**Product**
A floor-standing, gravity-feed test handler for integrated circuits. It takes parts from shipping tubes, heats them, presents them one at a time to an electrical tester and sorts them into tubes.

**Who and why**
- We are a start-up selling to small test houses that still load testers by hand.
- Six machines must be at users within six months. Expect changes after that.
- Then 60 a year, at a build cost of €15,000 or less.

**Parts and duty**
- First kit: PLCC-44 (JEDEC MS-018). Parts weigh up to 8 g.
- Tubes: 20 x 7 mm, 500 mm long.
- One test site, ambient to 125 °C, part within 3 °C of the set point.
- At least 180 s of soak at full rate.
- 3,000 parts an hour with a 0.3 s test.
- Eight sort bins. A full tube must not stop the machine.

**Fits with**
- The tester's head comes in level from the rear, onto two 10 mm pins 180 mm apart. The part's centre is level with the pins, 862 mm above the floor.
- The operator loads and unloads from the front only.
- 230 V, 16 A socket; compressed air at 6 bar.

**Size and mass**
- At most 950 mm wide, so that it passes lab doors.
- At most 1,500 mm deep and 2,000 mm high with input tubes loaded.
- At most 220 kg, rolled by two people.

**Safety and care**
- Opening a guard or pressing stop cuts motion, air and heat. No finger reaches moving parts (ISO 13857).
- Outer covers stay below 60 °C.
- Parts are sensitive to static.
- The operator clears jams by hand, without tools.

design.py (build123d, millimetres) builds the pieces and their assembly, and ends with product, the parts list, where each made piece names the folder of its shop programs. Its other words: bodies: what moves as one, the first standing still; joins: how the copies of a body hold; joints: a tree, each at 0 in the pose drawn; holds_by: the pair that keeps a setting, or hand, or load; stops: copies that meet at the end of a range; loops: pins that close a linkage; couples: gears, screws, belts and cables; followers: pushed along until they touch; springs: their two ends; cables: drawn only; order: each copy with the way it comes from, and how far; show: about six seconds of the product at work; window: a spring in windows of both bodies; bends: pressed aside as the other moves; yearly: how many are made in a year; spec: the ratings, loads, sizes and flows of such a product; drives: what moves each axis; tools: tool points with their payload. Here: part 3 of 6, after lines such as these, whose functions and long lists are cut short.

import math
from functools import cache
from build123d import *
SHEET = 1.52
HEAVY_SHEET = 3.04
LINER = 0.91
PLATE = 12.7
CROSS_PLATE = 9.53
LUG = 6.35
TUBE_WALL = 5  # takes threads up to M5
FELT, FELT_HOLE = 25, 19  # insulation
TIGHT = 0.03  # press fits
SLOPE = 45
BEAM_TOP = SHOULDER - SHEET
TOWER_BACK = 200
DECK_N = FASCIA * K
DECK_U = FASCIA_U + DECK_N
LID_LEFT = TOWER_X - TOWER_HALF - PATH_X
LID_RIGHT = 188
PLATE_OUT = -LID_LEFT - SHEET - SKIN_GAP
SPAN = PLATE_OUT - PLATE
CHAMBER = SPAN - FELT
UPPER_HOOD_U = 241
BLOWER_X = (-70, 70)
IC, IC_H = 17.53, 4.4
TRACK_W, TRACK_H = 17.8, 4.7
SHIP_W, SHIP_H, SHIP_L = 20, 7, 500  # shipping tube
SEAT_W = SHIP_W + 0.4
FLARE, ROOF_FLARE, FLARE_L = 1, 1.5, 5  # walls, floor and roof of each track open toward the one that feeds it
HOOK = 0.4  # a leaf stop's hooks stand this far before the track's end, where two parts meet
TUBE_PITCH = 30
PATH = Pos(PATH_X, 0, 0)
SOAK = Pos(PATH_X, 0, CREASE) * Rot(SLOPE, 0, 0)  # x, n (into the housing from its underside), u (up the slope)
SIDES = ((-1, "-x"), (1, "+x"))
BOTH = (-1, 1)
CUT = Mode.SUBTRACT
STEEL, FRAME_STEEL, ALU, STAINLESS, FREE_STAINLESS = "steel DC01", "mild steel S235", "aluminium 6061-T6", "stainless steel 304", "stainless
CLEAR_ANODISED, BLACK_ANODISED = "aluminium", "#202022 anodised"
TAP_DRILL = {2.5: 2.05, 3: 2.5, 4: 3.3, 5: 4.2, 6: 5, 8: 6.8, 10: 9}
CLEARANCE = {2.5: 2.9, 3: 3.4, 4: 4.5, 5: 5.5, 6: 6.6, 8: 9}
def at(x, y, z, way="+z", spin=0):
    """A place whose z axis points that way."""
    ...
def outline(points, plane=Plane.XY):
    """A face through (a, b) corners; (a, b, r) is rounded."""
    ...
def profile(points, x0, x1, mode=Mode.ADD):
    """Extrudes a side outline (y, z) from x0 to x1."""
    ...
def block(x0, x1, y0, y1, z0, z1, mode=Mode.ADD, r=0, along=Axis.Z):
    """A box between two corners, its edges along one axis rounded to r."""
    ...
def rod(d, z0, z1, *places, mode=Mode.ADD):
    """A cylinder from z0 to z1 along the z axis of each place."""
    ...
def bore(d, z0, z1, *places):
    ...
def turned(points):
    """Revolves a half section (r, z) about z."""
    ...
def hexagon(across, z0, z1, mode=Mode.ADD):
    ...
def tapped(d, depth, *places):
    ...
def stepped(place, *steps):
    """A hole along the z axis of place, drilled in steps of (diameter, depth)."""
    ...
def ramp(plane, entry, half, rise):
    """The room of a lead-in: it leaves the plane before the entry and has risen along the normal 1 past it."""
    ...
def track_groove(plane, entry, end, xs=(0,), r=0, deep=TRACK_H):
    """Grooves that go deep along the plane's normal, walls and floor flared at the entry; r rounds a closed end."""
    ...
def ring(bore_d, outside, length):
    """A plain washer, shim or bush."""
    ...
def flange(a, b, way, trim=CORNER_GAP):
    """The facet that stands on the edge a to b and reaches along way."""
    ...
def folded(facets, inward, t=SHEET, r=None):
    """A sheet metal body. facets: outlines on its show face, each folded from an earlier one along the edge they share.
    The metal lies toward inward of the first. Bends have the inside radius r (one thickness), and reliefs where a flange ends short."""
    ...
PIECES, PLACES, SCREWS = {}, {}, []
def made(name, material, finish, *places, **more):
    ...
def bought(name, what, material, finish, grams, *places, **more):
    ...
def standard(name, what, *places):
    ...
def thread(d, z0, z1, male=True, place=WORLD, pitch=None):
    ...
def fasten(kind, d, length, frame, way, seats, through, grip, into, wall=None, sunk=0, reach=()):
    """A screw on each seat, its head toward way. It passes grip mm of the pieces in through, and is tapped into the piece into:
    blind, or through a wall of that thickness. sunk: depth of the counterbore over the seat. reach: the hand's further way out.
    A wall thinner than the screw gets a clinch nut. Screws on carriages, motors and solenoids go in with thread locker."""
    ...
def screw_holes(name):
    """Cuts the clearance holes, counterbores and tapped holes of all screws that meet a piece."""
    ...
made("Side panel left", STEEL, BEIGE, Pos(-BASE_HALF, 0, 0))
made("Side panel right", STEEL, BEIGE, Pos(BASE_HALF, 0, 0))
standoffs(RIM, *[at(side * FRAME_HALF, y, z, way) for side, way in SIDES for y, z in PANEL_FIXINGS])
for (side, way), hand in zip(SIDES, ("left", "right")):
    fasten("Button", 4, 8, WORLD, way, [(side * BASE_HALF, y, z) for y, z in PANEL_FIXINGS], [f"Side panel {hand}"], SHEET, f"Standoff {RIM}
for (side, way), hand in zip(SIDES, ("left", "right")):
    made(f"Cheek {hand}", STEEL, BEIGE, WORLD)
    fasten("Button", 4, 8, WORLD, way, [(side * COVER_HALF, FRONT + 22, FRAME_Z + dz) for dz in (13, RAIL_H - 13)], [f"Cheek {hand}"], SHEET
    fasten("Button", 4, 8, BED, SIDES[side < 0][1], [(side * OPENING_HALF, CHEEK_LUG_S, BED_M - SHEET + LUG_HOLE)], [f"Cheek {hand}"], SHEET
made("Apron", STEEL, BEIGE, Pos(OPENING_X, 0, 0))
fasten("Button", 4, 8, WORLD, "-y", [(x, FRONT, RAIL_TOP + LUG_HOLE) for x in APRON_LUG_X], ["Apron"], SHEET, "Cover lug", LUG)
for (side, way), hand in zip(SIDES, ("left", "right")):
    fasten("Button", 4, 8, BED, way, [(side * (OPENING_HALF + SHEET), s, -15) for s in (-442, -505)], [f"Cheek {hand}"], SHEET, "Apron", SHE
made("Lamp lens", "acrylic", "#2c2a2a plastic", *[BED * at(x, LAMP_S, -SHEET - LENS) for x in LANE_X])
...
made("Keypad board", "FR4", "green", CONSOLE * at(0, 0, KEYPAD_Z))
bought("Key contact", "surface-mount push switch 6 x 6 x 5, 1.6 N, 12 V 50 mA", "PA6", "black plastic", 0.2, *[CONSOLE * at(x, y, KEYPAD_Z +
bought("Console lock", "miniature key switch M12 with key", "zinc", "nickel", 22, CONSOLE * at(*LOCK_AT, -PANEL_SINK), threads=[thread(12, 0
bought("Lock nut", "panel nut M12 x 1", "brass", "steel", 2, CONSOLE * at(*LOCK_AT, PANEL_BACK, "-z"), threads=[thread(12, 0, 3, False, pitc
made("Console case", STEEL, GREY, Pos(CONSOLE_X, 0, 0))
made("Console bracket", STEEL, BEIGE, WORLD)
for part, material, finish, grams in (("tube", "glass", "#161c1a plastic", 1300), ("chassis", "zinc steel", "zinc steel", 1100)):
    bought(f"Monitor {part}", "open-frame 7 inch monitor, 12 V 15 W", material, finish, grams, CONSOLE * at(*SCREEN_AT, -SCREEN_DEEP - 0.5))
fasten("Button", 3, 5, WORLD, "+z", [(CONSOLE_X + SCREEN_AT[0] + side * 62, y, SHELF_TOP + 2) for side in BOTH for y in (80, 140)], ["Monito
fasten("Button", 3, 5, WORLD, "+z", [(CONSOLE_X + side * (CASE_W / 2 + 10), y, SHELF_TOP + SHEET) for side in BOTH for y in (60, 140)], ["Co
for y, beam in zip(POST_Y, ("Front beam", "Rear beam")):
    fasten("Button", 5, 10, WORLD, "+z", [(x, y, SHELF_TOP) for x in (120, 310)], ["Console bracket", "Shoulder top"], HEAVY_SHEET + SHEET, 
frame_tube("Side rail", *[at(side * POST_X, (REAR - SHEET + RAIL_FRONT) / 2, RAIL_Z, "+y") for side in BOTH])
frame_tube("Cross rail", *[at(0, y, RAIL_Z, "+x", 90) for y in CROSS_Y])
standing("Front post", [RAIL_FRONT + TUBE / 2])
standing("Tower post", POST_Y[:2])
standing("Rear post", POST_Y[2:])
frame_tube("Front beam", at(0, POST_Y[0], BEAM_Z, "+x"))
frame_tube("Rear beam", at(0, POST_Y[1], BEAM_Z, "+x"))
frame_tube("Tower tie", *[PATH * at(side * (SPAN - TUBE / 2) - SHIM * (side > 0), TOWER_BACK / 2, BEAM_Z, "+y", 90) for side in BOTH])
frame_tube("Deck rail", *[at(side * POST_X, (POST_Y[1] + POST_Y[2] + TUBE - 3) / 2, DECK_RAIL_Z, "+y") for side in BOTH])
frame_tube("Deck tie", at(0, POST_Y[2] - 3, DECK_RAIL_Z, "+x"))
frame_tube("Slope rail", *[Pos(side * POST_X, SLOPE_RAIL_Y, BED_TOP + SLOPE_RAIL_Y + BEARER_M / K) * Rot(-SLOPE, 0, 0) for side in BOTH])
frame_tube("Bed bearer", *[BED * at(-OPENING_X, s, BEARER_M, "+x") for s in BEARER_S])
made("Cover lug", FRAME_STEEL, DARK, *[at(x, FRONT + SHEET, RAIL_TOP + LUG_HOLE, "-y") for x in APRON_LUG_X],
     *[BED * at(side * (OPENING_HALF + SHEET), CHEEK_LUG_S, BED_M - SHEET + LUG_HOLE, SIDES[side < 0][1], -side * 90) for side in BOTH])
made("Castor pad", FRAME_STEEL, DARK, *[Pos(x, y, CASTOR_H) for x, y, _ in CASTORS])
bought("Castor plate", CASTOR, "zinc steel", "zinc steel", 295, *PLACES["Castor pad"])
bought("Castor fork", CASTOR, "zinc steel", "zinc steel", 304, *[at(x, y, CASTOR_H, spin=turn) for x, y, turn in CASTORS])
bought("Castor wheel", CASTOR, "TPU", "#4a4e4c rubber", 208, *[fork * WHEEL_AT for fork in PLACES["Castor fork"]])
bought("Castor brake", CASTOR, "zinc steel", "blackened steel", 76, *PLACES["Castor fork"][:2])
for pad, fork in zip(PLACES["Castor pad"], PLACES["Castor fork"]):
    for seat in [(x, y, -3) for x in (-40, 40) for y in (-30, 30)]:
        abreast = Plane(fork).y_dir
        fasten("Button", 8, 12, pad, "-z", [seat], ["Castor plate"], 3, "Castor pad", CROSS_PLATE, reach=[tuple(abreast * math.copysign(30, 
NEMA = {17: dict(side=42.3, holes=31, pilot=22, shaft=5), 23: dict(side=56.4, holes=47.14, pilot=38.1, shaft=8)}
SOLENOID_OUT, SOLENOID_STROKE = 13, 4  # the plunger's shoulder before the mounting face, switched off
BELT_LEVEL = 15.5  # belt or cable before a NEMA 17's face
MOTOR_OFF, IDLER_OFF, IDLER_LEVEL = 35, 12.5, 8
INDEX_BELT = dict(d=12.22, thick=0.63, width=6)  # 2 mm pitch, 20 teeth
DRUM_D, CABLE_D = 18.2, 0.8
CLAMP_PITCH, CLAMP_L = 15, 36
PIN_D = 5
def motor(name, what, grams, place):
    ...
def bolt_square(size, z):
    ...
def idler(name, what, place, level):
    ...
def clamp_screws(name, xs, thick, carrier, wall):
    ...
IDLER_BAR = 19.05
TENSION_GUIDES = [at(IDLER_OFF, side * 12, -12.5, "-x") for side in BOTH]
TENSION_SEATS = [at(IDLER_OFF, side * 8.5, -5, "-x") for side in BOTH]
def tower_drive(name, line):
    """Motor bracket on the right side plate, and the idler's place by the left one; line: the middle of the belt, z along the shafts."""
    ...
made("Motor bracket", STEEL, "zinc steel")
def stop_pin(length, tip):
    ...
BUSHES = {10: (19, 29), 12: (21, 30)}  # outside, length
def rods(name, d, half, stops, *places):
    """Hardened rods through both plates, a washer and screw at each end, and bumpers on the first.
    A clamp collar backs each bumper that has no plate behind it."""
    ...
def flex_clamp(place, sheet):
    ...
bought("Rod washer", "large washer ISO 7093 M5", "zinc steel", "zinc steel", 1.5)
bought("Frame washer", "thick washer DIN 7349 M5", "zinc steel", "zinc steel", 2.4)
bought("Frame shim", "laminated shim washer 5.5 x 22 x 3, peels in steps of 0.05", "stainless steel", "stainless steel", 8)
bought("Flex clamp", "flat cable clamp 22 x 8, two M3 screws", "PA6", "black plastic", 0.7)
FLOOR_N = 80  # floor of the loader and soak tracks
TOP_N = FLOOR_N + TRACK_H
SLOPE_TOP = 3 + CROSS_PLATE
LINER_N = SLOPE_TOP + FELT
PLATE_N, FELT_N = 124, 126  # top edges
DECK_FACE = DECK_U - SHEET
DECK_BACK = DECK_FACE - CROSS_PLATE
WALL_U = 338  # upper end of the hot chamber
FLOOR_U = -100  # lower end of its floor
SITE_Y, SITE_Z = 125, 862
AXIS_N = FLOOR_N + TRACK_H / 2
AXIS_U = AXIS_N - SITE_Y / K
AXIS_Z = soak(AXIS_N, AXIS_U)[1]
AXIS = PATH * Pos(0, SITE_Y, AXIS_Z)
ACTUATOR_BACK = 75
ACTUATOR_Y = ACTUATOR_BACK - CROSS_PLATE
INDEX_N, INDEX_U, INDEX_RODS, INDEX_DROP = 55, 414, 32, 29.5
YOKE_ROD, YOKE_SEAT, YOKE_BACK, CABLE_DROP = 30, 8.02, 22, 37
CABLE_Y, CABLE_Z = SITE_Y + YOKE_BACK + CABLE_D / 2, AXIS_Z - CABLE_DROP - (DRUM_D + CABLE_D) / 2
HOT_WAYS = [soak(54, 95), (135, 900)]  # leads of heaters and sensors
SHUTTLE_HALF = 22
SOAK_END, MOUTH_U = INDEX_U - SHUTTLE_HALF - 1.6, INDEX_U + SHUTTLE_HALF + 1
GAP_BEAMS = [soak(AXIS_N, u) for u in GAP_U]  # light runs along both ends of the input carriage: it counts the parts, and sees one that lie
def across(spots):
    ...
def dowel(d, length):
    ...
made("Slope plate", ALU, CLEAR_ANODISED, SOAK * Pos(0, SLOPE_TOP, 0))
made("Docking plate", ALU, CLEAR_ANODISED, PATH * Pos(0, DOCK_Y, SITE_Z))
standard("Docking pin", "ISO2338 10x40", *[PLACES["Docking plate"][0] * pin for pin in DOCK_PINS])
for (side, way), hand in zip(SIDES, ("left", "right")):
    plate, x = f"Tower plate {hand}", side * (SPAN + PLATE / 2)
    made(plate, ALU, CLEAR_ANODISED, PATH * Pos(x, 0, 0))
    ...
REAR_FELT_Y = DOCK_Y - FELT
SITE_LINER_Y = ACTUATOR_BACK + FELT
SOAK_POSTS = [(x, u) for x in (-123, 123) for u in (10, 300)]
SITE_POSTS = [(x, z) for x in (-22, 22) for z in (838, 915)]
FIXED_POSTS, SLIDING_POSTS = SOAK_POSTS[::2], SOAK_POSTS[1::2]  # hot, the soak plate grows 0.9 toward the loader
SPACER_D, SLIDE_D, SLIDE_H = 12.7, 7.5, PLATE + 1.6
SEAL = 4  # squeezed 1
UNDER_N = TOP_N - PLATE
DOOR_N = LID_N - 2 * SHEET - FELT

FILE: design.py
def make_slide_bush():
    with BuildPart() as bush:
        turned([(CLEARANCE[5] / 2, 0), (SLIDE_D / 2, 0), (SLIDE_D / 2, PLATE + 0.1), (5.75, PLATE + 0.1), (5.75, SLIDE_H), (CLEARANCE[5] / 2, SLIDE_H)])
    return bush.part


def make_inner_door():
    left, right = LID_LEFT + SHEET, LID_RIGHT - SHEET
    face = [(left, 0, LID_BACK + 2), (right, 0, LID_BACK + 2), (right, 0, DECK_FACE), (left, 0, DECK_FACE)]
    with BuildPart() as door:
        folded([face, *[flange(face[i], face[(i + 1) % 4], (0, 23, 0), 4) for i in (1, 2, 3)]], (0, 1, 0))
        block(-150, 150, -1, 2, INDEX_U - 36, INDEX_U + 20, CUT, r=8, along=Axis.Y)  # room for the gate solenoid
        screw_holes("Inner door")
    return door.part


def make_door_seal():
    with BuildPart() as seal:
        block(-SPAN, SPAN, -SEAL, 0, LID_BACK + 3, WALL_U + FELT, r=6, along=Axis.Y)
        block(-CHAMBER - 2, CHAMBER + 2, -SEAL, 0, FLOOR_U, WALL_U + 2, CUT, r=6, along=Axis.Y)
    return seal.part


MINERAL = ("felt", "#d9d4c0 felt")  # glass needle felt
for side, hand in zip(BOTH, ("left", "right")):
    made(f"Side felt {hand}", *MINERAL, PATH * Pos(side * (SPAN - FELT / 2), 0, 0))
made("Floor felt", *MINERAL, SOAK * Pos(0, SLOPE_TOP, 0))
made("End felt", *MINERAL, SOAK * Pos(0, 0, WALL_U))
made("Front felt", *MINERAL, *[PATH * at(0, ACTUATOR_BACK + FELT / 2, 0, spin=turn) for turn in (0, 180)])
made("Hinge felt", *MINERAL, SOAK * Pos(0, FELT_N, 0))
made("Rear felt", *MINERAL, *PLACES["Docking plate"])
made("Sill felt", *MINERAL, *[PATH * Pos(side * (CHAMBER / 2 + 15), (REAR_FELT_Y + SITE_LINER_Y + LINER) / 2, BEAM_TOP + 1) for side in BOTH])
made("Lid felt", *MINERAL, SOAK * Pos(0, DOOR_N + SHEET, 0))
made("Soak liner", STAINLESS, "stainless steel", PATH)
made("Site liner", STAINLESS, "stainless steel", PATH)
made("Inner door", STAINLESS, "stainless steel", SOAK * Pos(0, DOOR_N, 0))
made("Door seal", "silicone", "#a8442c rubber", SOAK * Pos(0, DOOR_N, 0))
LAMINATE = ("phenolic laminate", "#7a4a26 plastic")
made("Wall spacer", *LAMINATE, *[SOAK * at(x, SLOPE_TOP, u, "+y") for x, u in SOAK_POSTS], *[PATH * at(x, ACTUATOR_BACK, z, "+y") for x, z in SITE_POSTS])
made("Plate spacer", *LAMINATE, *[SOAK * at(x, LINER_N + LINER, u, "+y") for x, u in SOAK_POSTS])
made("Slide bush", FREE_STAINLESS, "stainless steel", *[SOAK * at(x, UNDER_N, u, "+y") for x, u in SLIDING_POSTS])
for posts, n, top in ((FIXED_POSTS, TOP_N, "Soak plate"), (SLIDING_POSTS, UNDER_N + SLIDE_H, "Slide bush")):
    fasten("Cap", 5, 80, SOAK, "+y", [(x, n, u) for x, u in posts], [top, "Soak liner"], n - SLOPE_TOP, "Slope plate", CROSS_PLATE)
fasten("Button", 3, 5, SOAK, "+z", [(side * 104, DOOR_N + 16, DECK_U) for side in BOTH], ["Lid"], SHEET, "Inner door", SHEET)
for x, way in ((LID_LEFT, "-x"), (LID_RIGHT, "+x")):
    fasten("Button", 3, 5, SOAK, way, [(x, DOOR_N + 14, u) for u in (110, 270)], ["Lid"], SHEET, "Inner door", SHEET)
    fasten("Button", 4, 10, SOAK, way, [(x, DOUBLER_N, u) for u in (DOUBLER_U[0] + 11, DOUBLER_U[1] - 9)], ["Lid", "Inner door"], 2 * SHEET, "Hinge doubler", HEAVY_SHEET)

# ---------------------------------------------------------------- soak tracks, heaters and blowers
NOSE_R = 29.4
SOAK_PITCH, SOAK_HALF = 28, 130
SOAK_X = [(i - 3.5) * SOAK_PITCH for i in range(8)]
SOAK_START = AXIS_U + NOSE_R + 1.1
MOUTH_STOP_U = MOUTH_U + 2.5  # waiting parts and their hooks lie wholly inside the mouth
PAIR_X = (-47.5, 47.5)
INPUT_X = [x + side * TUBE_PITCH / 2 for x in PAIR_X for side in BOTH]
LEAF, LEAF_SCREWS = 0.38, (10, 44)
LEAF_HALF, HOOK_DROP, HOOK_TOOTH, HOOK_ROOT = 9.5, 5.3, 6.9, 2.8  # a hook reaches in to the tooth beside the leads, and to the root above them
HEATER_U = (45, 140, 312)
FIBRE_U, PROBE_U = SOAK_START + 9, 185


def make_soak_plate():
    with BuildPart() as plate:
        block(-SOAK_HALF, SOAK_HALF, -PLATE, 0, SOAK_START, SOAK_END)
        track_groove(Plane.XZ, SOAK_END, SOAK_START - 1, SOAK_X)
        for x, u in SLIDING_POSTS:
            block(x - SLIDE_D / 2 - 0.2, x + SLIDE_D / 2 + 0.2, -PLATE, 0, u - 5.5, u + 5.5, CUT, r=2.6, along=Axis.Y)
        bore(4, -PLATE, 0, *[at(x, 0, FIBRE_U, "+y") for x in SOAK_X], at(0, 0, PROBE_U, "+y"))
        screw_holes("Soak plate")
    return plate.part


def top_guide(length, name):
    """Reaches just past a track's middle: a third of the track lies open, to see a jam and pick it loose."""
    with BuildPart() as guide:
        block(-3, SOAK_PITCH / 2 + 5, 0, HEAVY_SHEET, 1.5, length, r=1, along=Axis.Y)
        add(ramp(Plane.XZ, length, SOAK_PITCH, -ROOF_FLARE), mode=CUT)
        screw_holes(name)
    return guide.part


def make_soak_guide():
    return top_guide(SOAK_END - SOAK_START, "Soak guide")


def make_mouth_guide():
    return top_guide(DECK_BACK - MOUTH_STOP_U - 0.5, "Mouth guide")


def make_leaf_stop():
    """Two hooks catch a part by its corners, outside the leads, until the prong between them is lifted.
    The hooks widen toward their bends to take the column's blow; the leaf narrows toward its neck, and so lifts lightly."""
    bend, face = 4 * LEAF, LEAF / 2 - HOOK
    start = face + bend
    nose = [(2, -8, 0), (2, start + 1, 0.4), (HOOK_ROOT, start + 1, 0.4), (HOOK_ROOT, start, 0), (LEAF_HALF, start, 0), (LEAF_HALF, 8, 0)]
    edge = [*nose, (6, 40, 2), (10.5, 40, 2), (10.5, 5), (17.5, 5), (17.5, 49), (-2, 49), *[(-x, u, r) for x, u, r in nose[::-1]]]
    hook = [(LEAF, start), (LEAF, face - LEAF, bend + LEAF), (-HOOK_DROP, face - LEAF), (-HOOK_DROP, face), (0, face, bend), (0, start)]
    over_leads = [(-HOOK_ROOT, -2.2, 0), (-HOOK_TOOTH, -3.5, 1.5), (-HOOK_TOOTH, -HOOK_DROP, 0)]
    with BuildPart() as leaf:
        extrude(outline(edge, Plane.XZ), amount=LEAF, dir=(0, 1, 0))
        for side in BOTH:
            profile(hook, *sorted((side * HOOK_ROOT, side * LEAF_HALF)))
        extrude(outline(over_leads + [(-x, n, r) for x, n, r in over_leads[::-1]]), amount=1, dir=(0, 0, -1), mode=CUT)
        bore(3.1, -1, 1, *[at(SOAK_PITCH / 2, 0, u, "+y") for u in LEAF_SCREWS])  # close holes, far apart: the hooks stand within 0.1
    return leaf.part


def make_strip_heater():
    with BuildPart() as heater:
        block(-108, 108, -8, 0, -19, 19, r=3, along=Axis.X)
        rod(6, 0, 13, *[at(100, 0, side * 9, "-y") for side in BOTH])  # terminals
        screw_holes("Strip heater")
    return heater.part


def make_cutout():
    with BuildPart() as switch:
        block(-4, 4, -1, 0, -16, 16, r=3.5, along=Axis.Y)
        rod(16, 0, 11, at(0, 0, 0, "-y"))
        for side in BOTH:
            block(side * 4, side * 4.8, -20, -10, -3.15, 3.15)
        screw_holes("Cutout")
    return switch.part


def threaded_head(reach):
    with BuildPart() as head:
        rod(4, 0, reach)
        hexagon(7, -3, 0)
        rod(3, -8, -3)
    return head.part


def make_fibre_head(reach):
    return threaded_head(reach)


def make_beam_head():
    return threaded_head(12)


def make_temperature_probe():
    return threaded_head(8)


def make_blower_motor():
    with BuildPart() as case:
        turned([(0, -45), (27, -45, 4), (27, -3), (38, -3), (38, 0), (3.05, 0), (3.05, -38), (0, -38)])
        screw_holes("Blower motor")
    return case.part


WHEEL_LOW, WHEEL_HIGH = LINER_N + 1, LINER_N + 21
WHEEL_SCREW = at(0, 7.5, WHEEL_LOW + 7, "+y")  # its key passes between two blades

def make_blower_shaft():
    with BuildPart() as shaft:
        rod(6, -37, WHEEL_LOW + 12)
        chamfer(shaft.edges().group_by(Axis.Z)[-1], 0.4)
        block(-3, 3, 2.5, 3, WHEEL_LOW, WHEEL_LOW + 12, CUT)
    return shaft.part


def make_cable_bush(d):
    r, back = d / 2, -(SHEET if d > 10 else TUBE_WALL) - 0.1
    with BuildPart() as bush:
        turned([(r - 1.2, back - 2.4), (r - 0.4, back - 2.4), (r + 0.4, back), (r, back), (r, 0), (r + 1.5, 0), (r + 1.5, 1.5, 0.7), (r - 1.2, 1.5, 0.7)])
    return bush.part


def make_blower_wheel():
    with BuildPart() as wheel:
        turned([(3.01, WHEEL_LOW), (38, WHEEL_LOW), (38, WHEEL_LOW + 1), (7, WHEEL_LOW + 1), (7, WHEEL_LOW + 12), (3.01, WHEEL_LOW + 12)])
        bore(3, -6, 0, WHEEL_SCREW)
        with BuildSketch(Plane.XY.offset(WHEEL_LOW)):
            with PolarLocations(33, 18):
                Rectangle(9, 0.8, rotation=35)
        extrude(amount=WHEEL_HIGH - WHEEL_LOW)
        turned([(32, WHEEL_HIGH - 1), (38, WHEEL_HIGH - 1), (38, WHEEL_HIGH), (32, WHEEL_HIGH)])
    return wheel.part


HARD_ANODISED = "#6d6a62 anodised"
TRACK_ENDS = [(x, SOAK_START) for x in SOAK_X] + [(x, MOUTH_STOP_U) for x in INPUT_X]
made("Soak plate", ALU, HARD_ANODISED, SOAK * Pos(0, TOP_N, 0))
made("Soak guide", STAINLESS, "stainless steel", *[SOAK * Pos(x, TOP_N, SOAK_START) for x in SOAK_X])
made("Mouth guide", STAINLESS, "stainless steel", *[SOAK * Pos(x, TOP_N, MOUTH_STOP_U) for x in INPUT_X])
made("Leaf stop", "stainless spring steel 301", "stainless steel", *[SOAK * Pos(x, TOP_N + HEAVY_SHEET, u) for x, u in TRACK_ENDS], flexible=True)
for number, (x, u) in enumerate(TRACK_ENDS, 1):
    guide, track = (f"Soak guide-{number}", "Soak plate") if u < 0 else (f"Mouth guide-{number - len(SOAK_X)}", "Mouth block")
    fasten("Button", 3, 8, SOAK, "+y", [(x + SOAK_PITCH / 2, TOP_N + HEAVY_SHEET + LEAF, u + du) for du in LEAF_SCREWS], [f"Leaf stop-{number}", guide], HEAVY_SHEET + LEAF, track)
    if u < 0:
        fasten("Button", 3, 8, SOAK, "+y", [(x + SOAK_PITCH / 2, TOP_N + HEAVY_SHEET, WALL_U - 10)], [guide], HEAVY_SHEET, track)
bought("Strip heater", "sheathed strip heater 230 V 450 W, 216 x 38", "stainless steel", "stainless steel", 260, *[SOAK * Pos(0, UNDER_N, u) for u in HEATER_U])
fasten("Cap", 4, 14, SOAK, "-y", [(side * 3 * SOAK_PITCH, UNDER_N - 8, u) for side in BOTH for u in HEATER_U], ["Strip heater"], 8, "Soak plate")
bought("Cutout", "thermal cut-out, ceramic disc thermostat, opens at 150 C, 250 V 10 A", "aluminium", "aluminium", 6, SOAK * Pos(2 * SOAK_PITCH, UNDER_N, 95))
fasten("Button", 3, 6, PLACES["Cutout"][0], "-y", [(0, -1, side * 12) for side in BOTH], ["Cutout"], 1, "Soak plate")
bought("Fibre head 7", "glass fibre sensor head M4 x 7, 200 C", "stainless steel", "steel", 1.8, *[SOAK * at(x, UNDER_N, FIBRE_U, "+y") for x in SOAK_X], threads=[thread(4, 0, 7)])
BLOWERS = [SOAK * at(x, SLOPE_TOP - CROSS_PLATE, UPPER_HOOD_U, "+y") for x in BLOWER_X]
bought("Blower motor", "hot air blower motor 24 V 15 W, long D shaft", "steel", "black paint", 420, *BLOWERS)
bought("Blower shaft", "hot air blower motor 24 V 15 W, long D shaft", "steel", "steel", 20, *BLOWERS)
bought("Cable bush 7", "snap-in cable bush for a 7 hole", "PA6", "black plastic", 0.3, JACK_WAY)
bought("Cable bush 14", "snap-in cable bush for a 14 hole", "PA6", "black plastic", 1, SOAK * at(BLOWER_WAY, SHEET, UPPER_HOOD_U, "+y"))
bought("Cable bush 20", "snap-in silicone grommet for a 20 hole", "silicone", "#a8442c rubber", 1, *[PATH * at(CHAMBER - LINER, y, z, "-x") for y, z in HOT_WAYS])
bought("Blower wheel", "steel blower wheel 76 x 20, bore 6, hub tapped M3", "zinc steel", "zinc steel", 70, *BLOWERS, threads=[thread(3, -0.5, -4.5, False, WHEEL_SCREW)])
for blower in BLOWERS:
    fasten("Cap", 4, 12, blower, "-z", [(x * 23, y * 23, -3) for x in BOTH for y in BOTH], ["Blower motor"], 3, "Slope plate", CROSS_PLATE)

# ================================================================ loader
LOADER = SOAK * Pos(0, 0, DECK_FACE)
ROLLER_D, ROLLER_L, AXLE_D, COLLAR_L = 10, 24, 4, 5.5
TYRE_BORE, TYRE_CORD = 7.7, 1.5
SHIP_N = FLOOR_N - 0.7  # the tube's floor lies just over the mouth's
ROLLER_N, ROLLER_U = SHIP_N - ROLLER_D / 2 - 0.1, 7
HOLDER_HALF, HOLDER_LOW, HOLDER_HIGH, HOLDER_STEP = 88, 15.5, 31, 92
KNOB_N = (69, 108)
COMB, COMB_N = 0.3, SHIP_N + SHIP_H + 32.3
# Escapement of a mouth: a sprung pad clamps the third part against the guide while the leaf stop lets the first two go
PAD_D, PAD_L, PAD_U = 6, 7.3, 480
PAD_RISE = 1.6  # over the floor of an empty mouth; it meets the body between the leads before the plunger meets its stop
PAD_SEAT = FLOOR_N + PAD_RISE - PAD_L - SOLENOID_OUT
MOUTH_EYE_U = 463.5  # under the second part
HOLDS = [SOAK * at(x, PAD_SEAT, PAD_U, "+y") for x in INPUT_X]


def make_deck_plate():
    with BuildPart() as plate:
        block(-PLATE_OUT, PLATE_OUT, DECK_N + 3, FELT_N, -CROSS_PLATE, 0, r=2)
        for x in INPUT_X:
            block(x - SEAT_W / 2, x + SEAT_W / 2, SHIP_N - 0.2, SHIP_N + SHIP_H + 0.2, -CROSS_PLATE, 0, CUT, r=1.6)
        bore(6, -CROSS_PLATE, 0, *[Pos(0, n, 0) for n in KNOB_N])
        screw_holes("Deck plate")
    return plate.part


def make_mouth_block():
    length, pad = DECK_BACK - MOUTH_U, PAD_U - MOUTH_U
    with BuildPart() as mouth:
        block(-84, 84, -PLATE, 0, 0, length)
        for x in PAIR_X:
            block(x - 26, x + 26, PAD_SEAT - TOP_N, -PLATE, pad - 9, length)
        track_groove(Plane.XZ, length, -1, INPUT_X)
        for x in INPUT_X:
            block(x - 10.5, x + 10.5, -TRACK_H, 0, -5, MOUTH_STOP_U - MOUTH_U + 2.5, CUT, r=4.1, along=Axis.Y)  # room for the hooks
            seat = at(x, PAD_SEAT - TOP_N, pad, "+y")
            stepped(seat, (TAP_DRILL[10], 12), (PAD_D + 0.3, 20))
            bore(10, 0, 10, seat)
            bore(4, -PLATE, 0, at(x, 0, MOUTH_EYE_U - MOUTH_U, "+y"))
        screw_holes("Mouth block")
    return mouth.part


def make_hold_pad():
    with BuildPart() as pad:
        turned([(1.5, 0), (PAD_D / 2, 0), (PAD_D / 2, PAD_L - 0.4), (PAD_D / 2 - 0.4, PAD_L), (1.5, PAD_L)])
    return pad.part


def make_tube_holder():
    with BuildPart() as holder:
        profile([(61, 0), (FELT_N, 0), (FELT_N, HOLDER_HIGH), (HOLDER_STEP, HOLDER_HIGH), (HOLDER_STEP, HOLDER_LOW), (61, HOLDER_LOW)], -HOLDER_HALF, HOLDER_HALF)
        for side, way in SIDES:
            block(side * (INPUT_X[2] - 12.5), side * (INPUT_X[3] + 12.5), 50, SHIP_N + SHIP_H + 1, 0, HOLDER_LOW, CUT, r=3.5)
            block(side * PAIR_X[1] - 32, side * PAIR_X[1] + 32, 80, COMB_N - 5.5, HOLDER_HIGH - 4, HOLDER_HIGH, CUT, r=3.5)  # the comb's fingers give into this
            bore(AXLE_D - TIGHT, INPUT_X[3], HOLDER_HALF, at(0, ROLLER_N, ROLLER_U, way))
        bore(CLEARANCE[6], 0, HOLDER_HIGH, *[Pos(0, n, 0) for n in KNOB_N])
        screw_holes("Tube holder")
    return holder.part


def make_holder_cap():
    with BuildPart() as cap:
        profile([(0, 4), (25, 4), (25, HOLDER_HIGH - 3), (11, HOLDER_HIGH - 3), (11, HOLDER_HIGH), (0, HOLDER_HIGH)], -42, 42)
        screw_holes("Holder cap")
    return cap.part


def make_tube_comb():
    """Four spring fingers that guide two input tubes onto their rollers."""
    with BuildPart() as comb:
        with BuildSketch():
            Rectangle(56, 11)
            with Locations((0, -16)):
                with GridLocations(15.5, 0, 4, 1):
                    RectangleRounded(9, 32, 2)
        extrude(amount=COMB)
        screw_holes("Tube comb")
    return comb.part


def make_kit_strap():
    with BuildPart() as strap:
        with BuildSketch():
            RectangleRounded(20, 32, 2)
            Circle(CLEARANCE[6] / 2, mode=CUT)
        extrude(amount=HEAVY_SHEET)
    return strap.part


def make_kit_locator():
    with BuildPart() as locator:
        block(-15, 15, -43, 8, 0, SHEET, r=1.5)
        screw_holes("Kit locator")
    return locator.part


def make_thumb_screw(length):
    head = 15 if length < 30 else 9
    with BuildPart() as screw:
        turned([(0, -length), (2.5, -length), (3, 0.5 - length), (3, 0), (6, 0), (6, 3), (head, 3, 0.8), (head, 9, 1.5), (0, 9)])
        with BuildSketch():
            with PolarLocations(head + 0.5, 12):
                Circle(head / 8 + 0.3)
        extrude(amount=10, mode=CUT)
    return screw.part


def make_tube_roller():
    with BuildPart() as roller:
        turned([(2.1, -ROLLER_L / 2), (ROLLER_D / 2, -ROLLER_L / 2), (ROLLER_D / 2, ROLLER_L / 2 - 0.4), (ROLLER_D / 2 - 0.4, ROLLER_L / 2), (2.1, ROLLER_L / 2)])
        revolve(outline([(TYRE_BORE / 2, -1), (ROLLER_D, -1), (ROLLER_D, 1), (TYRE_BORE / 2, 1)], Plane.XZ), Axis.Z, mode=CUT)
    return roller.part


def make_roller_collar():
    with BuildPart() as collar:
        turned([(2.1, -COLLAR_L / 2), (6, -COLLAR_L / 2), (6, COLLAR_L / 2), (2.1, COLLAR_L / 2)])
    return collar.part


def make_roller_pin():
    return dowel(AXLE_D, 65)


made("Deck plate", ALU, BLACK_ANODISED, LOADER)
made("Mouth block", ALU, HARD_ANODISED, SOAK * Pos(0, TOP_N, MOUTH_U))
made("Hold pad", "brass C360", "brass", *[seat * Pos(0, 0, SOLENOID_OUT) for seat in HOLDS])
PLACES["Fibre head 7"] += [SOAK * at(x, UNDER_N, MOUTH_EYE_U, "+y") for x in INPUT_X]
bought("Beam head", "through-beam glass fibre head M4 x 12 with lens, range 1 m", "stainless steel", "steel", 2.2,
       *[PATH * at(side * PLATE_OUT, y, z, SIDES[side < 0][1]) for side in BOTH for y, z in GAP_BEAMS], threads=[thread(4, 0, 12)])
made("Tube holder", ALU, BLACK_ANODISED, LOADER)
made("Holder cap", ALU, CLEAR_ANODISED, *[LOADER * Pos(side * 50, FELT_N, 0) for side in BOTH])
made("Tube comb", "stainless spring steel 301", "stainless steel", *[LOADER * Pos(x, COMB_N, HOLDER_HIGH) for x in PAIR_X])
made("Kit strap", STAINLESS, "stainless steel", LOADER * Pos(0, KNOB_N[1], HOLDER_HIGH))
made("Kit locator", STAINLESS, "stainless steel", *[LOADER * Pos(side * (HOLDER_HALF + 15.3), 102, 0) for side in BOTH])
for length, n, u in ((25, KNOB_N[0], HOLDER_LOW), (45, KNOB_N[1], HOLDER_HIGH + HEAVY_SHEET)):
    bought(f"Thumb screw {length}", f"knurled thumb screw M6 x {length}", "stainless steel", "chrome", 30, LOADER * Pos(0, n, u), threads=[thread(6, 0, -length)])
bought("Roller pin", "hardened ground shaft 4 h6 x 65, 60 HRC", "steel", "chrome", 6.4, *[LOADER * at(side * (HOLDER_HALF - 65), ROLLER_N, ROLLER_U, way) for side, way in SIDES])
fasten("Cap", 4, 12, LOADER, "+z", [(side * 10, UNDER_N + 6, -4.5) for side in BOTH], ["Deck plate"], CROSS_PLATE - 4.5, "Mouth block", sunk=4.5)
for cap, comb, locator in zip(PLACES["Holder cap"], PLACES["Tube comb"], PLACES["Kit locator"]):
    fasten("Cap", 4, 30, cap, "+y", [(side * 26, 20.5, 14) for side in BOTH], ["Holder cap"], 20.5, "Tube holder", sunk=4.5)
    fasten("Button", 3, 5, comb, "+z", [(side * 15.5, 0, COMB) for side in BOTH], ["Tube comb"], COMB, "Tube holder")
    fasten("Button", 4, 8, locator, "+z", [(0, 0, SHEET)], ["Kit locator"], SHEET, "Deck plate", CROSS_PLATE)

# ---------------------------------------------------------------- axes 1 and 2: input index and gate
INDEX = SOAK * Pos(0, INDEX_N, INDEX_U)
INDEX_TRAVEL, INDEX_HALF = 100, 18
INDEX_TOP = TOP_N - INDEX_N
INDEX_FIN = -INDEX_BELT["d"] / 2 - INDEX_BELT["thick"]
BLADE_TOP = 8.3
GATE_U = (6, -13.5)  # solenoids of the blade and the tooth
CAP_H = BLADE_TOP + SOLENOID_OUT
TOOTH_FACE = -15.5  # two of the longest parts, 17.65 each, end 2.2 inside the carriage
INDEX_FLEX_X, INDEX_FLEX_U, INDEX_FLEX_N = 32, 377, (95, 119)  # the flat cable's clamps: on the shelf and on the carriage


def make_index_carriage():
    end, foot = INDEX_RODS + 14, -INDEX_DROP - 11.5
    with BuildPart() as carriage:
        profile([(-14, -end, 13), (14, -end, 13), (14, -SHUTTLE_HALF, 4.2), (INDEX_TOP, -SHUTTLE_HALF), (INDEX_TOP, SHUTTLE_HALF), (14, SHUTTLE_HALF, 4.2), (14, end, 13), (-13.5, end, 13),
                 (-13.5, INDEX_FIN, 4.2), (foot, INDEX_FIN), (foot, INDEX_FIN - 10), (-14, INDEX_FIN - 10, 4.2)], -INDEX_HALF, INDEX_HALF)
        track_groove(Plane.XZ.offset(-INDEX_TOP), SHUTTLE_HALF, -SHUTTLE_HALF - 1)
        bore(BUSHES[10][0], -INDEX_HALF, INDEX_HALF, *across([(0, side * INDEX_RODS) for side in BOTH]))
        screw_holes("Index carriage")
    return carriage.part


def make_index_cap():
    with BuildPart() as cap:
        profile([(0, -SHUTTLE_HALF), (CAP_H, -SHUTTLE_HALF), (CAP_H, 13), (2.4, 13), (2.4, SHUTTLE_HALF), (0, SHUTTLE_HALF)], -INDEX_HALF, INDEX_HALF)
        block(-LUG / 2 - 0.25, LUG / 2 + 0.25, 0, BLADE_TOP + SOLENOID_STROKE + 0.5, -SHUTTLE_HALF, SHUTTLE_HALF, CUT)
        add(ramp(Plane.XZ, SHUTTLE_HALF, 2 * INDEX_HALF, -FLARE), mode=CUT)
        bore(10, 0, CAP_H, *[at(0, 0, u, "+y") for u in GATE_U])
        screw_holes("Index cap")
    return cap.part


def make_gate_blade():
    """Its finger lifts a leaf stop of the loader, and the two parts before the hold pad run into the carriage."""
    with BuildPart() as blade:
        profile([(1.2, -2), (1.2, 10), (0.5, 12), (0.5, 21), (2.7, 21), (2.7, 12), (BLADE_TOP, 12), (BLADE_TOP, -2)], -LUG / 2, LUG / 2)
        bore(3, 0, BLADE_TOP, at(0, 0, GATE_U[0], "+y"))
    return blade.part


def make_gate_tooth():
    """Holds two parts in the carriage until it stands at a soak track."""
    face = TOOTH_FACE
    with BuildPart() as tooth:
        profile([(-3.6, face - 5), (-3.6, face), (0.5, face), (0.5, -6), (BLADE_TOP, -6), (BLADE_TOP, face - 5)], -LUG / 2, LUG / 2)
        tapped(3, 5.5, at(0, BLADE_TOP, GATE_U[1], "+y"))
    return tooth.part


def make_index_flex_arm():
    n, u = INDEX_FLEX_N[1], INDEX_FLEX_U
    leg = [(INDEX_HALF, *p) for p in ((n, u - 12), (n, u + 12), (105, u + 35), (92, u + 35), (92, u + 15), (103, u + 15), (103, u - 12))]
    with BuildPart() as arm:
        folded([leg, flange(leg[0], leg[1], (22, 0, 0), 0)], (1, 0, 0))
        screw_holes("Index flex arm")
    return arm.part


def make_flex_shelf():
    """The input carriage's flat cable rolls on it."""
    face = [(x * SPAN, 0, u * 12.5) for x, u in ((-1, -1), (1, -1), (1, 1), (-1, 1))]
    with BuildPart() as shelf:
        folded([face, *[flange(face[i - 1], face[i], (0, 18, 0), 0) for i in (0, 2)]], (0, 1, 0))
        screw_holes("Flex shelf")
    return shelf.part


made("Index carriage", ALU, HARD_ANODISED, INDEX)
made("Index cap", ALU, HARD_ANODISED, INDEX * Pos(0, INDEX_TOP, 0))
for part in ("blade", "tooth"):
    made(f"Gate {part}", "brass C360", "brass", INDEX * Pos(0, INDEX_TOP, 0))
fasten("Cap", 3, 25, INDEX, "+y", [(side * 13.5, INDEX_TOP + CAP_H - 3.3, side * 11 - 4) for side in BOTH], ["Index cap"], CAP_H - 3.3, "Index carriage", sunk=3.3)
INDEX_LINES = [INDEX * at(0, 0, side * INDEX_RODS, "+x") for side in BOTH]
rods("Index rod", 10, PLATE_OUT, [side * (INDEX_TRAVEL + INDEX_HALF + 3) for side in BOTH], *INDEX_LINES)
bought("Ball bush 10", "linear ball bearing LM10UU", "steel", "steel", 30, *INDEX_LINES)
INDEX_DRIVE, INDEX_IDLER = tower_drive("Index", INDEX * at(0, -INDEX_DROP, 0, "-y"))
made("Idler block", ALU, CLEAR_ANODISED, INDEX_IDLER)
fasten("Cap", 4, 30, INDEX_IDLER, "-x", [(IDLER_OFF - IDLER_BAR, side * 12, -IDLER_BAR / 2) for side in BOTH], ["Idler block"], IDLER_BAR, "Tower plate left", PLATE)
motor("Index motor", "NEMA stepper motor 17, 42 x 40, D shaft 5, 0.4 N m, 24 V 2 A", 272, INDEX_DRIVE)
bought("Index pulley", "timing pulley GT2, 20 teeth, 6 mm belt, bore 5", "aluminium", "aluminium", 6, INDEX_DRIVE * Pos(0, 0, 4), threads=[thread(3, 8, 2.5, False, at(0, 0, 3.5, "+x"))])
idler("Index idler", "ball bearing idler pulley 12 mm on M5 stud", INDEX_IDLER, IDLER_LEVEL)
bought("Index belt", "timing belt round-tooth 2 mm, 6 wide, 852 long", "rubber", "black rubber", 7, INDEX_DRIVE * Pos(0, 0, BELT_LEVEL), flexible=True)
bought("Index belt clamp", "toothed clamp plate 36 x 23 for 2 mm pitch", "aluminium", "aluminium", 6, INDEX * Pos(0, -INDEX_DROP, -INDEX_BELT["d"] / 2))
clamp_screws("Index belt clamp", (-CLAMP_L / 4, CLAMP_L / 4), INDEX_BELT["thick"], "Index carriage", 10)
made("Index flex arm", STEEL, "zinc steel", SOAK)
made("Flex shelf", STEEL, "zinc steel", SOAK * Pos(0, INDEX_FLEX_N[0] - SHEET, INDEX_FLEX_U))
fasten("Button", 3, 6, INDEX, "+x", [(INDEX_HALF + SHEET, INDEX_TOP + 13, u) for u in (-16.5, -7.5)], ["Index flex arm"], SHEET, "Index cap")
for side, hand in zip(BOTH, ("left", "right")):
    fasten("Button", 3, 8, PLACES["Flex shelf"][0], SIDES[side < 0][1], [(side * (SPAN - SHEET), 12, u) for u in (-6, 6)], ["Flex shelf"], SHEET, f"Tower plate {hand}", PLATE)
for n, sheet in zip(INDEX_FLEX_N, ("Flex shelf", "Index flex arm")):
    flex_clamp(SOAK * at(INDEX_FLEX_X, n, INDEX_FLEX_U, "+y"), sheet)

# ================================================================ axes 3 and 4: soak exit shuttle and tilt
SHUTTLE_TRAVEL, BARREL_HALF, YOKE_HALF = 100, 17, 24
TILT_NOW, TILT_SWING = 25, 90 + SLOPE  # degrees under the track; from the track to the chute
SPLINE, SPLINE_BORE, SLEEVE_D, HUB_R = 12.7, 12.85, 20, 14  # the shaft's flats stay as drawn, within 0.12
# The motor drives the barrel itself against a stop of the yoke at each end of the swing, which takes up the spline's 1.2 degrees of play
NOSE_UNDER, TILT_PIN_D = 7, 4  # over the chute the nose's underside meets the yoke's leg; at a track the jaw meets the pin
TILT_PIN_AT = Rot(SLOPE, 0, 0) * at(-YOKE_HALF, TRACK_H / 2 + LUG + TILT_PIN_D / 2, 17.5, "+x")
ROD_BUSH, JOURNAL_BUSH = (8.06, 10, 6), (20.12, 22, 6)  # bore as pressed in, outside, length
DRUM_GROOVE = 10  # the rope's wraps and their walk take 7.1
COUPLING_SCREWS = [at(0, 6.6, z, "-x") for z in (6.25, 18.75)]
POCKET_END = SOAK_START - AXIS_U - HOOK - IC
MOUNT_L = 25.4
BARREL = SOAK * Pos(0, AXIS_N, AXIS_U) * Rot(TILT_NOW, 0, 0)
SHAFT = BARREL * at(0, 0, 0, "+x")
BEARING_AT = PLATE_OUT - 6


def make_barrel():
    with BuildPart() as barrel:
        profile([(-HUB_R, -HUB_R, HUB_R - 0.5), (HUB_R, -HUB_R, HUB_R - 0.5), (HUB_R, POCKET_END, 10), (TRACK_H / 2, POCKET_END), (TRACK_H / 2, 40), (-NOSE_UNDER, 40), (-NOSE_UNDER, 14, 5), (-HUB_R, 6, 12)],
                -BARREL_HALF, BARREL_HALF)
        rod(2 * NOSE_R, -BARREL_HALF, BARREL_HALF, at(0, 0, 0, "+x"), mode=Mode.INTERSECT)
        track_groove(Plane.XZ.offset(-TRACK_H / 2), NOSE_R, POCKET_END, r=2.1)
        bore(SLEEVE_D, -BARREL_HALF, BARREL_HALF, at(0, 0, 0, "+x"))
        screw_holes("Barrel")
    return barrel.part


def make_barrel_jaw():
    with BuildPart() as jaw:
        block(-BARREL_HALF, BARREL_HALF, TRACK_H / 2, TRACK_H / 2 + LUG, POCKET_END + 0.5, NOSE_R)
        rod(2 * NOSE_R, -BARREL_HALF, BARREL_HALF, at(0, 0, 0, "+x"), mode=Mode.INTERSECT)
        add(ramp(Plane.XZ.offset(-TRACK_H / 2), NOSE_R, 2 * BARREL_HALF, -FLARE), mode=CUT)
        screw_holes("Barrel jaw")
    return jaw.part

def make_spline_sleeve():
    """Pressed through the barrel; its ends are the journals of the yoke."""
    with BuildPart() as sleeve:
        Cylinder((SLEEVE_D + 0.05) / 2, 2 * YOKE_HALF)
        chamfer(sleeve.edges().group_by(Axis.Z)[-1], 0.6)
        hexagon(SPLINE_BORE, -YOKE_HALF, YOKE_HALF, CUT)
    return sleeve.part


def make_spline_shaft():
    with BuildPart() as shaft:
        rod(10.01, -PLATE_OUT - 14, PLATE_OUT + 12)  # m5
        chamfer(shaft.edges().filter_by(GeomType.CIRCLE), 0.5)
        hexagon(SPLINE, -BEARING_AT, BEARING_AT)
    return shaft.part


def make_yoke():
    foot, ear = -CABLE_DROP - 12, 9
    with BuildPart() as yoke:
        profile([(-HUB_R, -HUB_R, 13), (NOSE_UNDER, -HUB_R, 6), (NOSE_UNDER, foot, 2), (YOKE_BACK, foot), (YOKE_BACK, 2, 8), (ear, 20, 8),
                 (ear, YOKE_ROD + ear, 8.5), (-ear, YOKE_ROD + ear, 8.5), (-ear, 16, 8), (-HUB_R, 6, 12)], -YOKE_HALF, YOKE_HALF)
        block(-BARREL_HALF - 0.15, BARREL_HALF + 0.15, -20, 30, -23, 50, CUT, r=4.2, along=Axis.Y)
        bore(JOURNAL_BUSH[1] - TIGHT, -YOKE_HALF, YOKE_HALF, at(0, 0, 0, "+x"))
        bore(ROD_BUSH[1] - TIGHT, -YOKE_HALF, YOKE_HALF, at(0, 0, YOKE_ROD, "+x"))
        bore(TILT_PIN_D - TIGHT, 0, 2 * YOKE_HALF, TILT_PIN_AT)
        screw_holes("Yoke")
    return yoke.part


def make_rod_bush():
    return ring(*ROD_BUSH)


def make_journal_bush():
    return ring(*JOURNAL_BUSH)


def make_tilt_stop_pin():
    return dowel(TILT_PIN_D, 2 * YOKE_HALF)


def make_tilt_encoder():
    with BuildPart() as case:
        with BuildSketch():
            RectangleRounded(27, 46, 13)
        extrude(amount=2)
        rod(26, 0, 12)
        bore(14.2, 0, 12)
        screw_holes("Tilt encoder")
    return case.part


def make_tilt_encoder_hub():
    return ring(10.01, 14, 10)


def make_bearing_inner():
    with BuildPart() as race:
        turned([(5, 0), (6.9, 0), (6.9, 6), (5, 6)])
    return race.part


def make_bearing_outer():
    with BuildPart() as race:
        turned([(9.1, 0), (11, 0), (11, 6), (9.1, 6), (9.1, 5.7), (6.95, 5.7), (6.95, 0.3), (9.1, 0.3)])
    return race.part


def make_bearing_cap():
    with BuildPart() as cap:
        with BuildSketch():
            RectangleRounded(27, 46, 13)
            Circle(9.5, mode=CUT)
        extrude(amount=HEAVY_SHEET)
        screw_holes("Bearing cap")
    return cap.part


def make_tilt_mount():
    with BuildPart() as mount:
        block(-21, 21, -33, 33, 0, MOUNT_L, r=4)
        bore(NEMA[17]["pilot"] + 0.2, 0, MOUNT_L - 3)
        bore(22.4, MOUNT_L - 0.8, MOUNT_L)  # the hot shaft pushes its bearing 0.4 this way
        bore(19.5, 0, MOUNT_L)
        bore(6.5, 0, 21, *COUPLING_SCREWS)  # a straight key reaches each clamp screw of the coupling
        screw_holes("Tilt mount")
    return mount.part


def make_coupling():
    with BuildPart() as coupling:
        turned([(2.5, 2.5), (9, 2.5), (9, 10), (7, 10), (7, 15), (9, 15), (9, 22.5), (5, 22.5), (5, 12.5), (2.5, 12.5)])
        bore(2.3, 2, 9, *COUPLING_SCREWS)  # the sockets of its clamp screws
    return coupling.part


def make_cable_drum():
    r, groove = DRUM_D / 2, BELT_LEVEL - 4
    low, high = groove - DRUM_GROOVE / 2, groove + DRUM_GROOVE / 2
    with BuildPart() as drum:
        turned([(2.5, 0), (r + 1.5, 0), (r + 1.5, low), (r, low), (r, high), (r + 1.5, high), (r + 1.5, high + 1.5), (r + 1, high + 2), (2.5, high + 2)])
        bore(3, 0, DRUM_D, at(0, 0, 3.5, "+x"))
        stepped(at(r, 0, groove, "-x"), (2.1, 4))  # takes the ball swaged on the rope
    return drum.part


TILT_DRIVE = AXIS * at(PLATE_OUT + MOUNT_L, 0, 0, "-x")
made("Barrel", ALU, HARD_ANODISED, BARREL)
made("Barrel jaw", ALU, HARD_ANODISED, BARREL)
made("Spline sleeve", "phosphor bronze", "bronze", SHAFT)
made("Spline shaft", FREE_STAINLESS, "stainless steel", SHAFT)
made("Yoke", ALU, HARD_ANODISED, AXIS)
made("Bearing cap", STAINLESS, "stainless steel", AXIS * at(-PLATE_OUT, 0, 0, "-x"))
made("Tilt mount", ALU, CLEAR_ANODISED, TILT_DRIVE)
for name, (_, outside, length), d, z, grams in (("Rod bush", ROD_BUSH, 8, YOKE_ROD, 0.3), ("Journal bush", JOURNAL_BUSH, SLEEVE_D, 0, 0.6)):
    bought(name, f"dry polymer plain bush {d} x {outside} x {length}, for 200 C", "PPS-GF40", "black plastic", grams,
           *[AXIS * at(side * (YOKE_HALF - length - 0.3), 0, z, way) for side, way in SIDES])
bought("Tilt stop pin", "hardened ground shaft 4 h6 x 48, 60 HRC", "steel", "chrome", 4.7, AXIS * TILT_PIN_AT)
ENCODER = "modular encoder, 1000 lines and index, 5 V, 100 C, clamp hub for a 10 mm shaft"
bought("Tilt encoder", ENCODER, "PBT-GF30", "black plastic", 12, PLACES["Bearing cap"][0] * Pos(0, 0, HEAVY_SHEET))
bought("Tilt encoder hub", ENCODER, "aluminium", "aluminium", 2, PLACES["Tilt encoder"][0] * Pos(0, 0, 0.5))
for part in ("inner", "outer"):
    standard(f"Bearing {part}", "BEARING 6900", *[AXIS * at(side * BEARING_AT, 0, 0, way) for side, way in SIDES])
motor("Tilt motor", "NEMA stepper motor 17, 42 x 40, short D shaft 5, 0.4 N m, 24 V 2 A", 272, TILT_DRIVE)
bought("Coupling", "clamp beam coupling 18 x 20, bores 5 and 10", "aluminium", "aluminium", 10, TILT_DRIVE)
fasten("Cap", 3, 10, BARREL, "+y", [(side * 13, TRACK_H / 2 + 3, 18) for side in BOTH], ["Barrel jaw"], 3, "Barrel", 11, sunk=LUG - 3)
fasten("Cap", 3, 25, TILT_DRIVE, "+z", bolt_square(17, 21.5), ["Tilt mount"], 21.5, "Tilt motor", sunk=MOUNT_L - 21.5)
fasten("Cap", 4, 35, TILT_DRIVE, "-z", [(0, side * 27, 0) for side in BOTH], ["Tilt mount"], MOUNT_L, "Tower plate right", PLATE)
fasten("Cap", 4, 14, PLACES["Tilt encoder"][0], "+z", [(0, side * 17, 2) for side in BOTH], ["Tilt encoder", "Bearing cap"], 2 + HEAVY_SHEET, "Tower plate left", PLATE)
rods("Yoke rod", 8, PLATE_OUT, [side * (SHUTTLE_TRAVEL + YOKE_HALF + 3) for side in BOTH], AXIS * at(0, 0, YOKE_ROD, "+x"))
SHUTTLE_DRIVE, SHUTTLE_IDLER = tower_drive("Shuttle", PATH * at(0, CABLE_Y, CABLE_Z, "+y"))
motor("Shuttle motor", "NEMA stepper motor 17, 42 x 48, D shaft 5, 0.5 N m, 24 V 2 A", 350, SHUTTLE_DRIVE)
made("Cable drum", ALU, CLEAR_ANODISED, SHUTTLE_DRIVE * Pos(0, 0, 4))
made("Tension block", ALU, HARD_ANODISED, SHUTTLE_IDLER)
made("Tension spring", "spring steel", "steel", *[SHUTTLE_IDLER * seat for seat in TENSION_SEATS])
bought("Shoulder screw", "shoulder screw 5 x 16, M4", "steel", "blackened steel", 5, *[SHUTTLE_IDLER * guide for guide in TENSION_GUIDES], threads=[thread(4, 0, -8)])
idler("Shuttle idler", "ball bearing cable pulley 18 mm on M5 stud", SHUTTLE_IDLER, IDLER_LEVEL)
# The rope lies four and a half times round the drum and is anchored in it; drawn with half a turn
bought("Shuttle cable", "stainless wire rope 0.8 mm, 7 x 49, with a swaged ball", "stainless steel", "steel", 3, SHUTTLE_DRIVE * Pos(0, 0, BELT_LEVEL), flexible=True)
made("Belt clamp", STAINLESS, "stainless steel", AXIS * at(0, YOKE_BACK + CABLE_D, -CABLE_DROP, "+y"))
clamp_screws("Belt clamp", (0,), CABLE_D, "Yoke", YOKE_BACK - NOSE_UNDER)

# ================================================================ axes 5 to 7: singulator, site stop and plunger
TRACK_FRONT = SITE_LINER_Y + LINER
SLOT_FRONT, SLOT_BACK = SITE_Y - TRACK_H / 2, SITE_Y + TRACK_H / 2
TRACK_HALF, TRACK_FOOT = 30, 804
STOP_STROKE, PLUNGE = round(SOLENOID_OUT - CROSS_PLATE, 2), 8  # the site stop's link meets the actuator plate
PIN_TIP = SLOT_FRONT + 2.8
PIN_BASE = ACTUATOR_Y + SOLENOID_OUT
RELEASE_Z = 898
HOLD_Z = RELEASE_Z + 27.5  # on the body of the second part
SHOE_W, SHOE = 12, 6  # a falling part lands with nine leads on soft rubber
SITE_STOP_Z, STOP_OFFSET = SITE_Z - 8.75 - SHOE / 2, 13.25
PUSHER_W, PUSHER_H, PUSHER_L = 17, 14, 12
CYLINDER_L, ROD_OUT = 45, 4.5
RAM_L = SLOT_FRONT - PUSHER_L - ACTUATOR_Y - ROD_OUT
CARTRIDGE_AT, SITE_PROBE_AT = at(0, 110, 940, "+x"), at(TRACK_HALF, 112, 885, "-x")
SITE_FIBRES = (828, 908, 927)
SITE = PATH * Pos(0, 0, SITE_Z)
NEST_HALF, SOCKET_SHIM = 9.1, 1  # shims under the socket's plate set, from outside, how far the contacts are pressed
SITE_PIN_D = 4
SITE_PINS = [at(side * 15, SLOT_BACK - 9, 0, "+y") for side in BOTH]  # they locate cover and socket on the chute


def make_actuator_plate():
    with BuildPart() as plate:
        block(-SPAN, SPAN, 0, CROSS_PLATE, BEAM_TOP + 1, HOLD_Z + 10.5)
        block(-EXIT_HALF - 6, EXIT_HALF + 6, 0, CROSS_PLATE, TRACK_FOOT - 6, BEAM_TOP + 6, r=3, along=Axis.Y)  # carries the exit track
        bore(10, 0, CROSS_PLATE, *[at(0, 0, z, "+y") for z in (HOLD_Z, RELEASE_Z, SITE_STOP_Z - STOP_OFFSET)])
        bore(11, 0, CROSS_PLATE, at(0, 0, SITE_Z, "+y"))
        bore(7, 0, CROSS_PLATE, at(0, 0, SITE_STOP_Z, "+y"))
        screw_holes("Actuator plate")
    return plate.part


HEATER_SCREW = Pos(CARTRIDGE_AT.position) * at(12, -9, 0, "-y")  # holds the cartridge in its bore
GUARD_RAMP = 25  # the guard's top runs out on this tangent, and strokes back a part that has crept out


def make_stop_shoe():
    with BuildPart() as shoe:
        block(-SHOE_W / 2, SHOE_W / 2, -SHOE / 2, SHOE / 2, -SHOE, 0, r=2.2)
        bore(2.3, -SHOE, 0)
    return shoe.part


def shoe_pocket(tip):
    """The room in a track's floor that the shoe on a pin's tip goes back into."""
    with BuildSketch(Plane(tip)) as pocket:
        RectangleRounded(SHOE_W + 0.8, SHOE + 0.8, 2.6)
    extrude(pocket.sketch, amount=-SHOE - SOLENOID_STROKE - 0.4, mode=CUT)


def make_site_pin():
    return dowel(SITE_PIN_D, 20)


def make_site_track():
    """The upright chute; its top curls round the barrel's nose and keeps the part in until it is over the slot."""
    guard = SOAK_START - AXIS_U
    with BuildPart() as track:
        profile([(TRACK_FRONT, TRACK_FOOT), (SLOT_BACK, TRACK_FOOT), (SLOT_BACK, AXIS_Z - 2), (SITE_Y - guard - 7, AXIS_Z - 2), (SITE_Y - guard - 7, AXIS_Z - 16, 20), (TRACK_FRONT, AXIS_Z - 29, 8)],
                -TRACK_HALF, TRACK_HALF)
        bore(2 * guard, -TRACK_HALF, TRACK_HALF, at(0, SITE_Y, AXIS_Z, "+x"))
        touch = Vector(SITE_Y, AXIS_Z) + Vector(-guard, 0).rotate(Axis.Z, GUARD_RAMP)
        profile([tuple(touch)[:2], tuple(touch + Vector(0, 16).rotate(Axis.Z, GUARD_RAMP))[:2], (SITE_Y, AXIS_Z)], -TRACK_HALF, TRACK_HALF, CUT)
        track_groove(Plane.XZ.offset(-SLOT_BACK), AXIS_Z - guard, TRACK_FOOT - 1)
        w, h = PUSHER_W / 2 + 0.15, PUSHER_H / 2 + 0.15
        block(-w, w, SLOT_FRONT - PUSHER_L - 0.5, SLOT_FRONT, SITE_Z - h, SITE_Z + h, CUT, r=2.6, along=Axis.Y)
        bore(8.1, TRACK_FRONT, SLOT_FRONT, at(0, 0, SITE_Z, "+y"))
        for z, tip in ((HOLD_Z, 8), (RELEASE_Z, 8), (SITE_STOP_Z, 18)):
            stepped(at(0, TRACK_FRONT, z, "+y"), (PIN_D + 0.3, PIN_TIP - tip - TRACK_FRONT), (2.8, SLOT_FRONT - TRACK_FRONT))
        for z in (RELEASE_Z, SITE_STOP_Z):
            shoe_pocket(at(0, PIN_TIP, z, "+y"))
        bore(SITE_PIN_D - TIGHT, -20, 10, *[Pos(0, 0, SITE_Z) * pin for pin in SITE_PINS])
        bore(8, -TRACK_HALF, TRACK_HALF, CARTRIDGE_AT)
        bore(3, -7, 1, HEATER_SCREW)
        tapped(4, 10, SITE_PROBE_AT * Rot(180, 0, 0))
        screw_holes("Site track")
    return track.part


def make_site_cover():
    top = AXIS_Z - NOSE_R - 1.4
    with BuildPart() as cover:
        block(-TRACK_HALF, TRACK_HALF, 0, HEAVY_SHEET, TRACK_FOOT + 0.3, top, r=1.5, along=Axis.Y)
        block(-NEST_HALF, NEST_HALF, 0, HEAVY_SHEET, SITE_Z - NEST_HALF, SITE_Z + NEST_HALF, CUT, r=0.5, along=Axis.Y)
        for entry, half in ((top, 2 * TRACK_HALF), (SITE_Z - NEST_HALF, NEST_HALF)):  # the chute's mouth and the window's sill
            add(ramp(Plane.XZ, entry, half, -ROOF_FLARE), mode=CUT)
        bore(4, 0, HEAVY_SHEET, *[at(0, 0, z, "+y") for z in SITE_FIBRES])
        bore(SITE_PIN_D + 0.2, 0, 20, *[Pos(0, -SLOT_BACK, SITE_Z) * pin for pin in SITE_PINS])
        screw_holes("Site cover")
    return cover.part


def make_singulator_pin():
    return stop_pin(PIN_TIP - PIN_BASE, 8)


def make_site_stop_pin():
    return stop_pin(PIN_TIP - PIN_BASE - LUG, 18)


def make_stop_link():
    with BuildPart() as link:
        block(-4.5, 4.5, 0, LUG, -5, STOP_OFFSET + 4, r=3, along=Axis.Y)
        bore(3, 0, LUG, at(0, 0, 0, "+y"))
        screw_holes("Stop link")
    return link.part


RAM_STUD, RAM_THREAD = 9, 25


def make_plunger_ram():
    with BuildPart() as ram:
        turned([(0, -RAM_STUD), (1.5, -RAM_STUD), (2, 0.5 - RAM_STUD), (2, -2.6), (1.5, -2.6), (1.5, 0), (3.2, 0), (4, 0.8), (4, RAM_L), (0, RAM_L)])
        screw_holes("Plunger ram")
    return ram.part


def make_lead_pusher():
    with BuildPart() as pusher:
        block(-PUSHER_W / 2, PUSHER_W / 2, -PUSHER_H / 2, PUSHER_H / 2, -PUSHER_L, 0, r=2.6)
        screw_holes("Lead pusher")
    return pusher.part


def make_stop_nut():
    with BuildPart() as nut:
        hexagon(13, 0, 4)
        bore(8, 0, 4)
    return nut.part

def make_site_heater():
    with BuildPart() as cartridge:
        rod(8, -TRACK_HALF, TRACK_HALF)
        rod(4, TRACK_HALF, TRACK_HALF + 6)
    return cartridge.part


CYLINDER_PORTS = [at(14.5, 0, z, "+x") for z in (6 - CYLINDER_L, -12)]


def make_plunger_cylinder():
    with BuildPart() as body:
        block(-14.5, 14.5, -14.5, 14.5, -CYLINDER_L, 0, r=3)
        bore(8.1, -32, 0)
        bore(5, -5, 0, *CYLINDER_PORTS)
        screw_holes("Plunger cylinder")
    return body.part


def make_piston_rod():
    with BuildPart() as piston:
        turned([(0, -32), (4, -32), (4, ROD_OUT), (2, ROD_OUT), (2, ROD_OUT - 10), (0, ROD_OUT - 10)])
    return piston.part


def make_piston_switch():
    with BuildPart() as switch:
        block(-18.5, -14.5, -2, 2, -9, 9, r=1)
    return switch.part


def make_air_fitting():
    with BuildPart() as fitting:
        turned([(1, -4), (2.5, -4), (2.5, 0), (4.5, 0), (4.5, 14, 1), (2, 14), (2, 2), (1, 2)])
    return fitting.part


NEST_Y = SLOT_BACK + HEAVY_SHEET + 0.2
CONTACT_Y = SLOT_FRONT + IC_H + PLUNGE - 0.4  # the leads press the springs 0.4
SOCKET_BACK, SOCKET_WASHER = TOWER_BACK + SOCKET_SHIM, 1.6
CONTACT_ROW, CONTACT_PITCH, TAIL, TAIL_OUT = 8.2, 1.27, 0.4, 6  # the tails stand in the window of the socket's plate, where the test board plugs on
SOCKET_SCREWS = [(x * 32, z * 26) for x in BOTH for z in BOTH]
EJECTOR_Y, EJECTOR_HEAD, EJECTOR_L = SLOT_BACK + 0.1, 4, 44
EJECTOR_AT = at(0, EJECTOR_Y, 0, "+y")
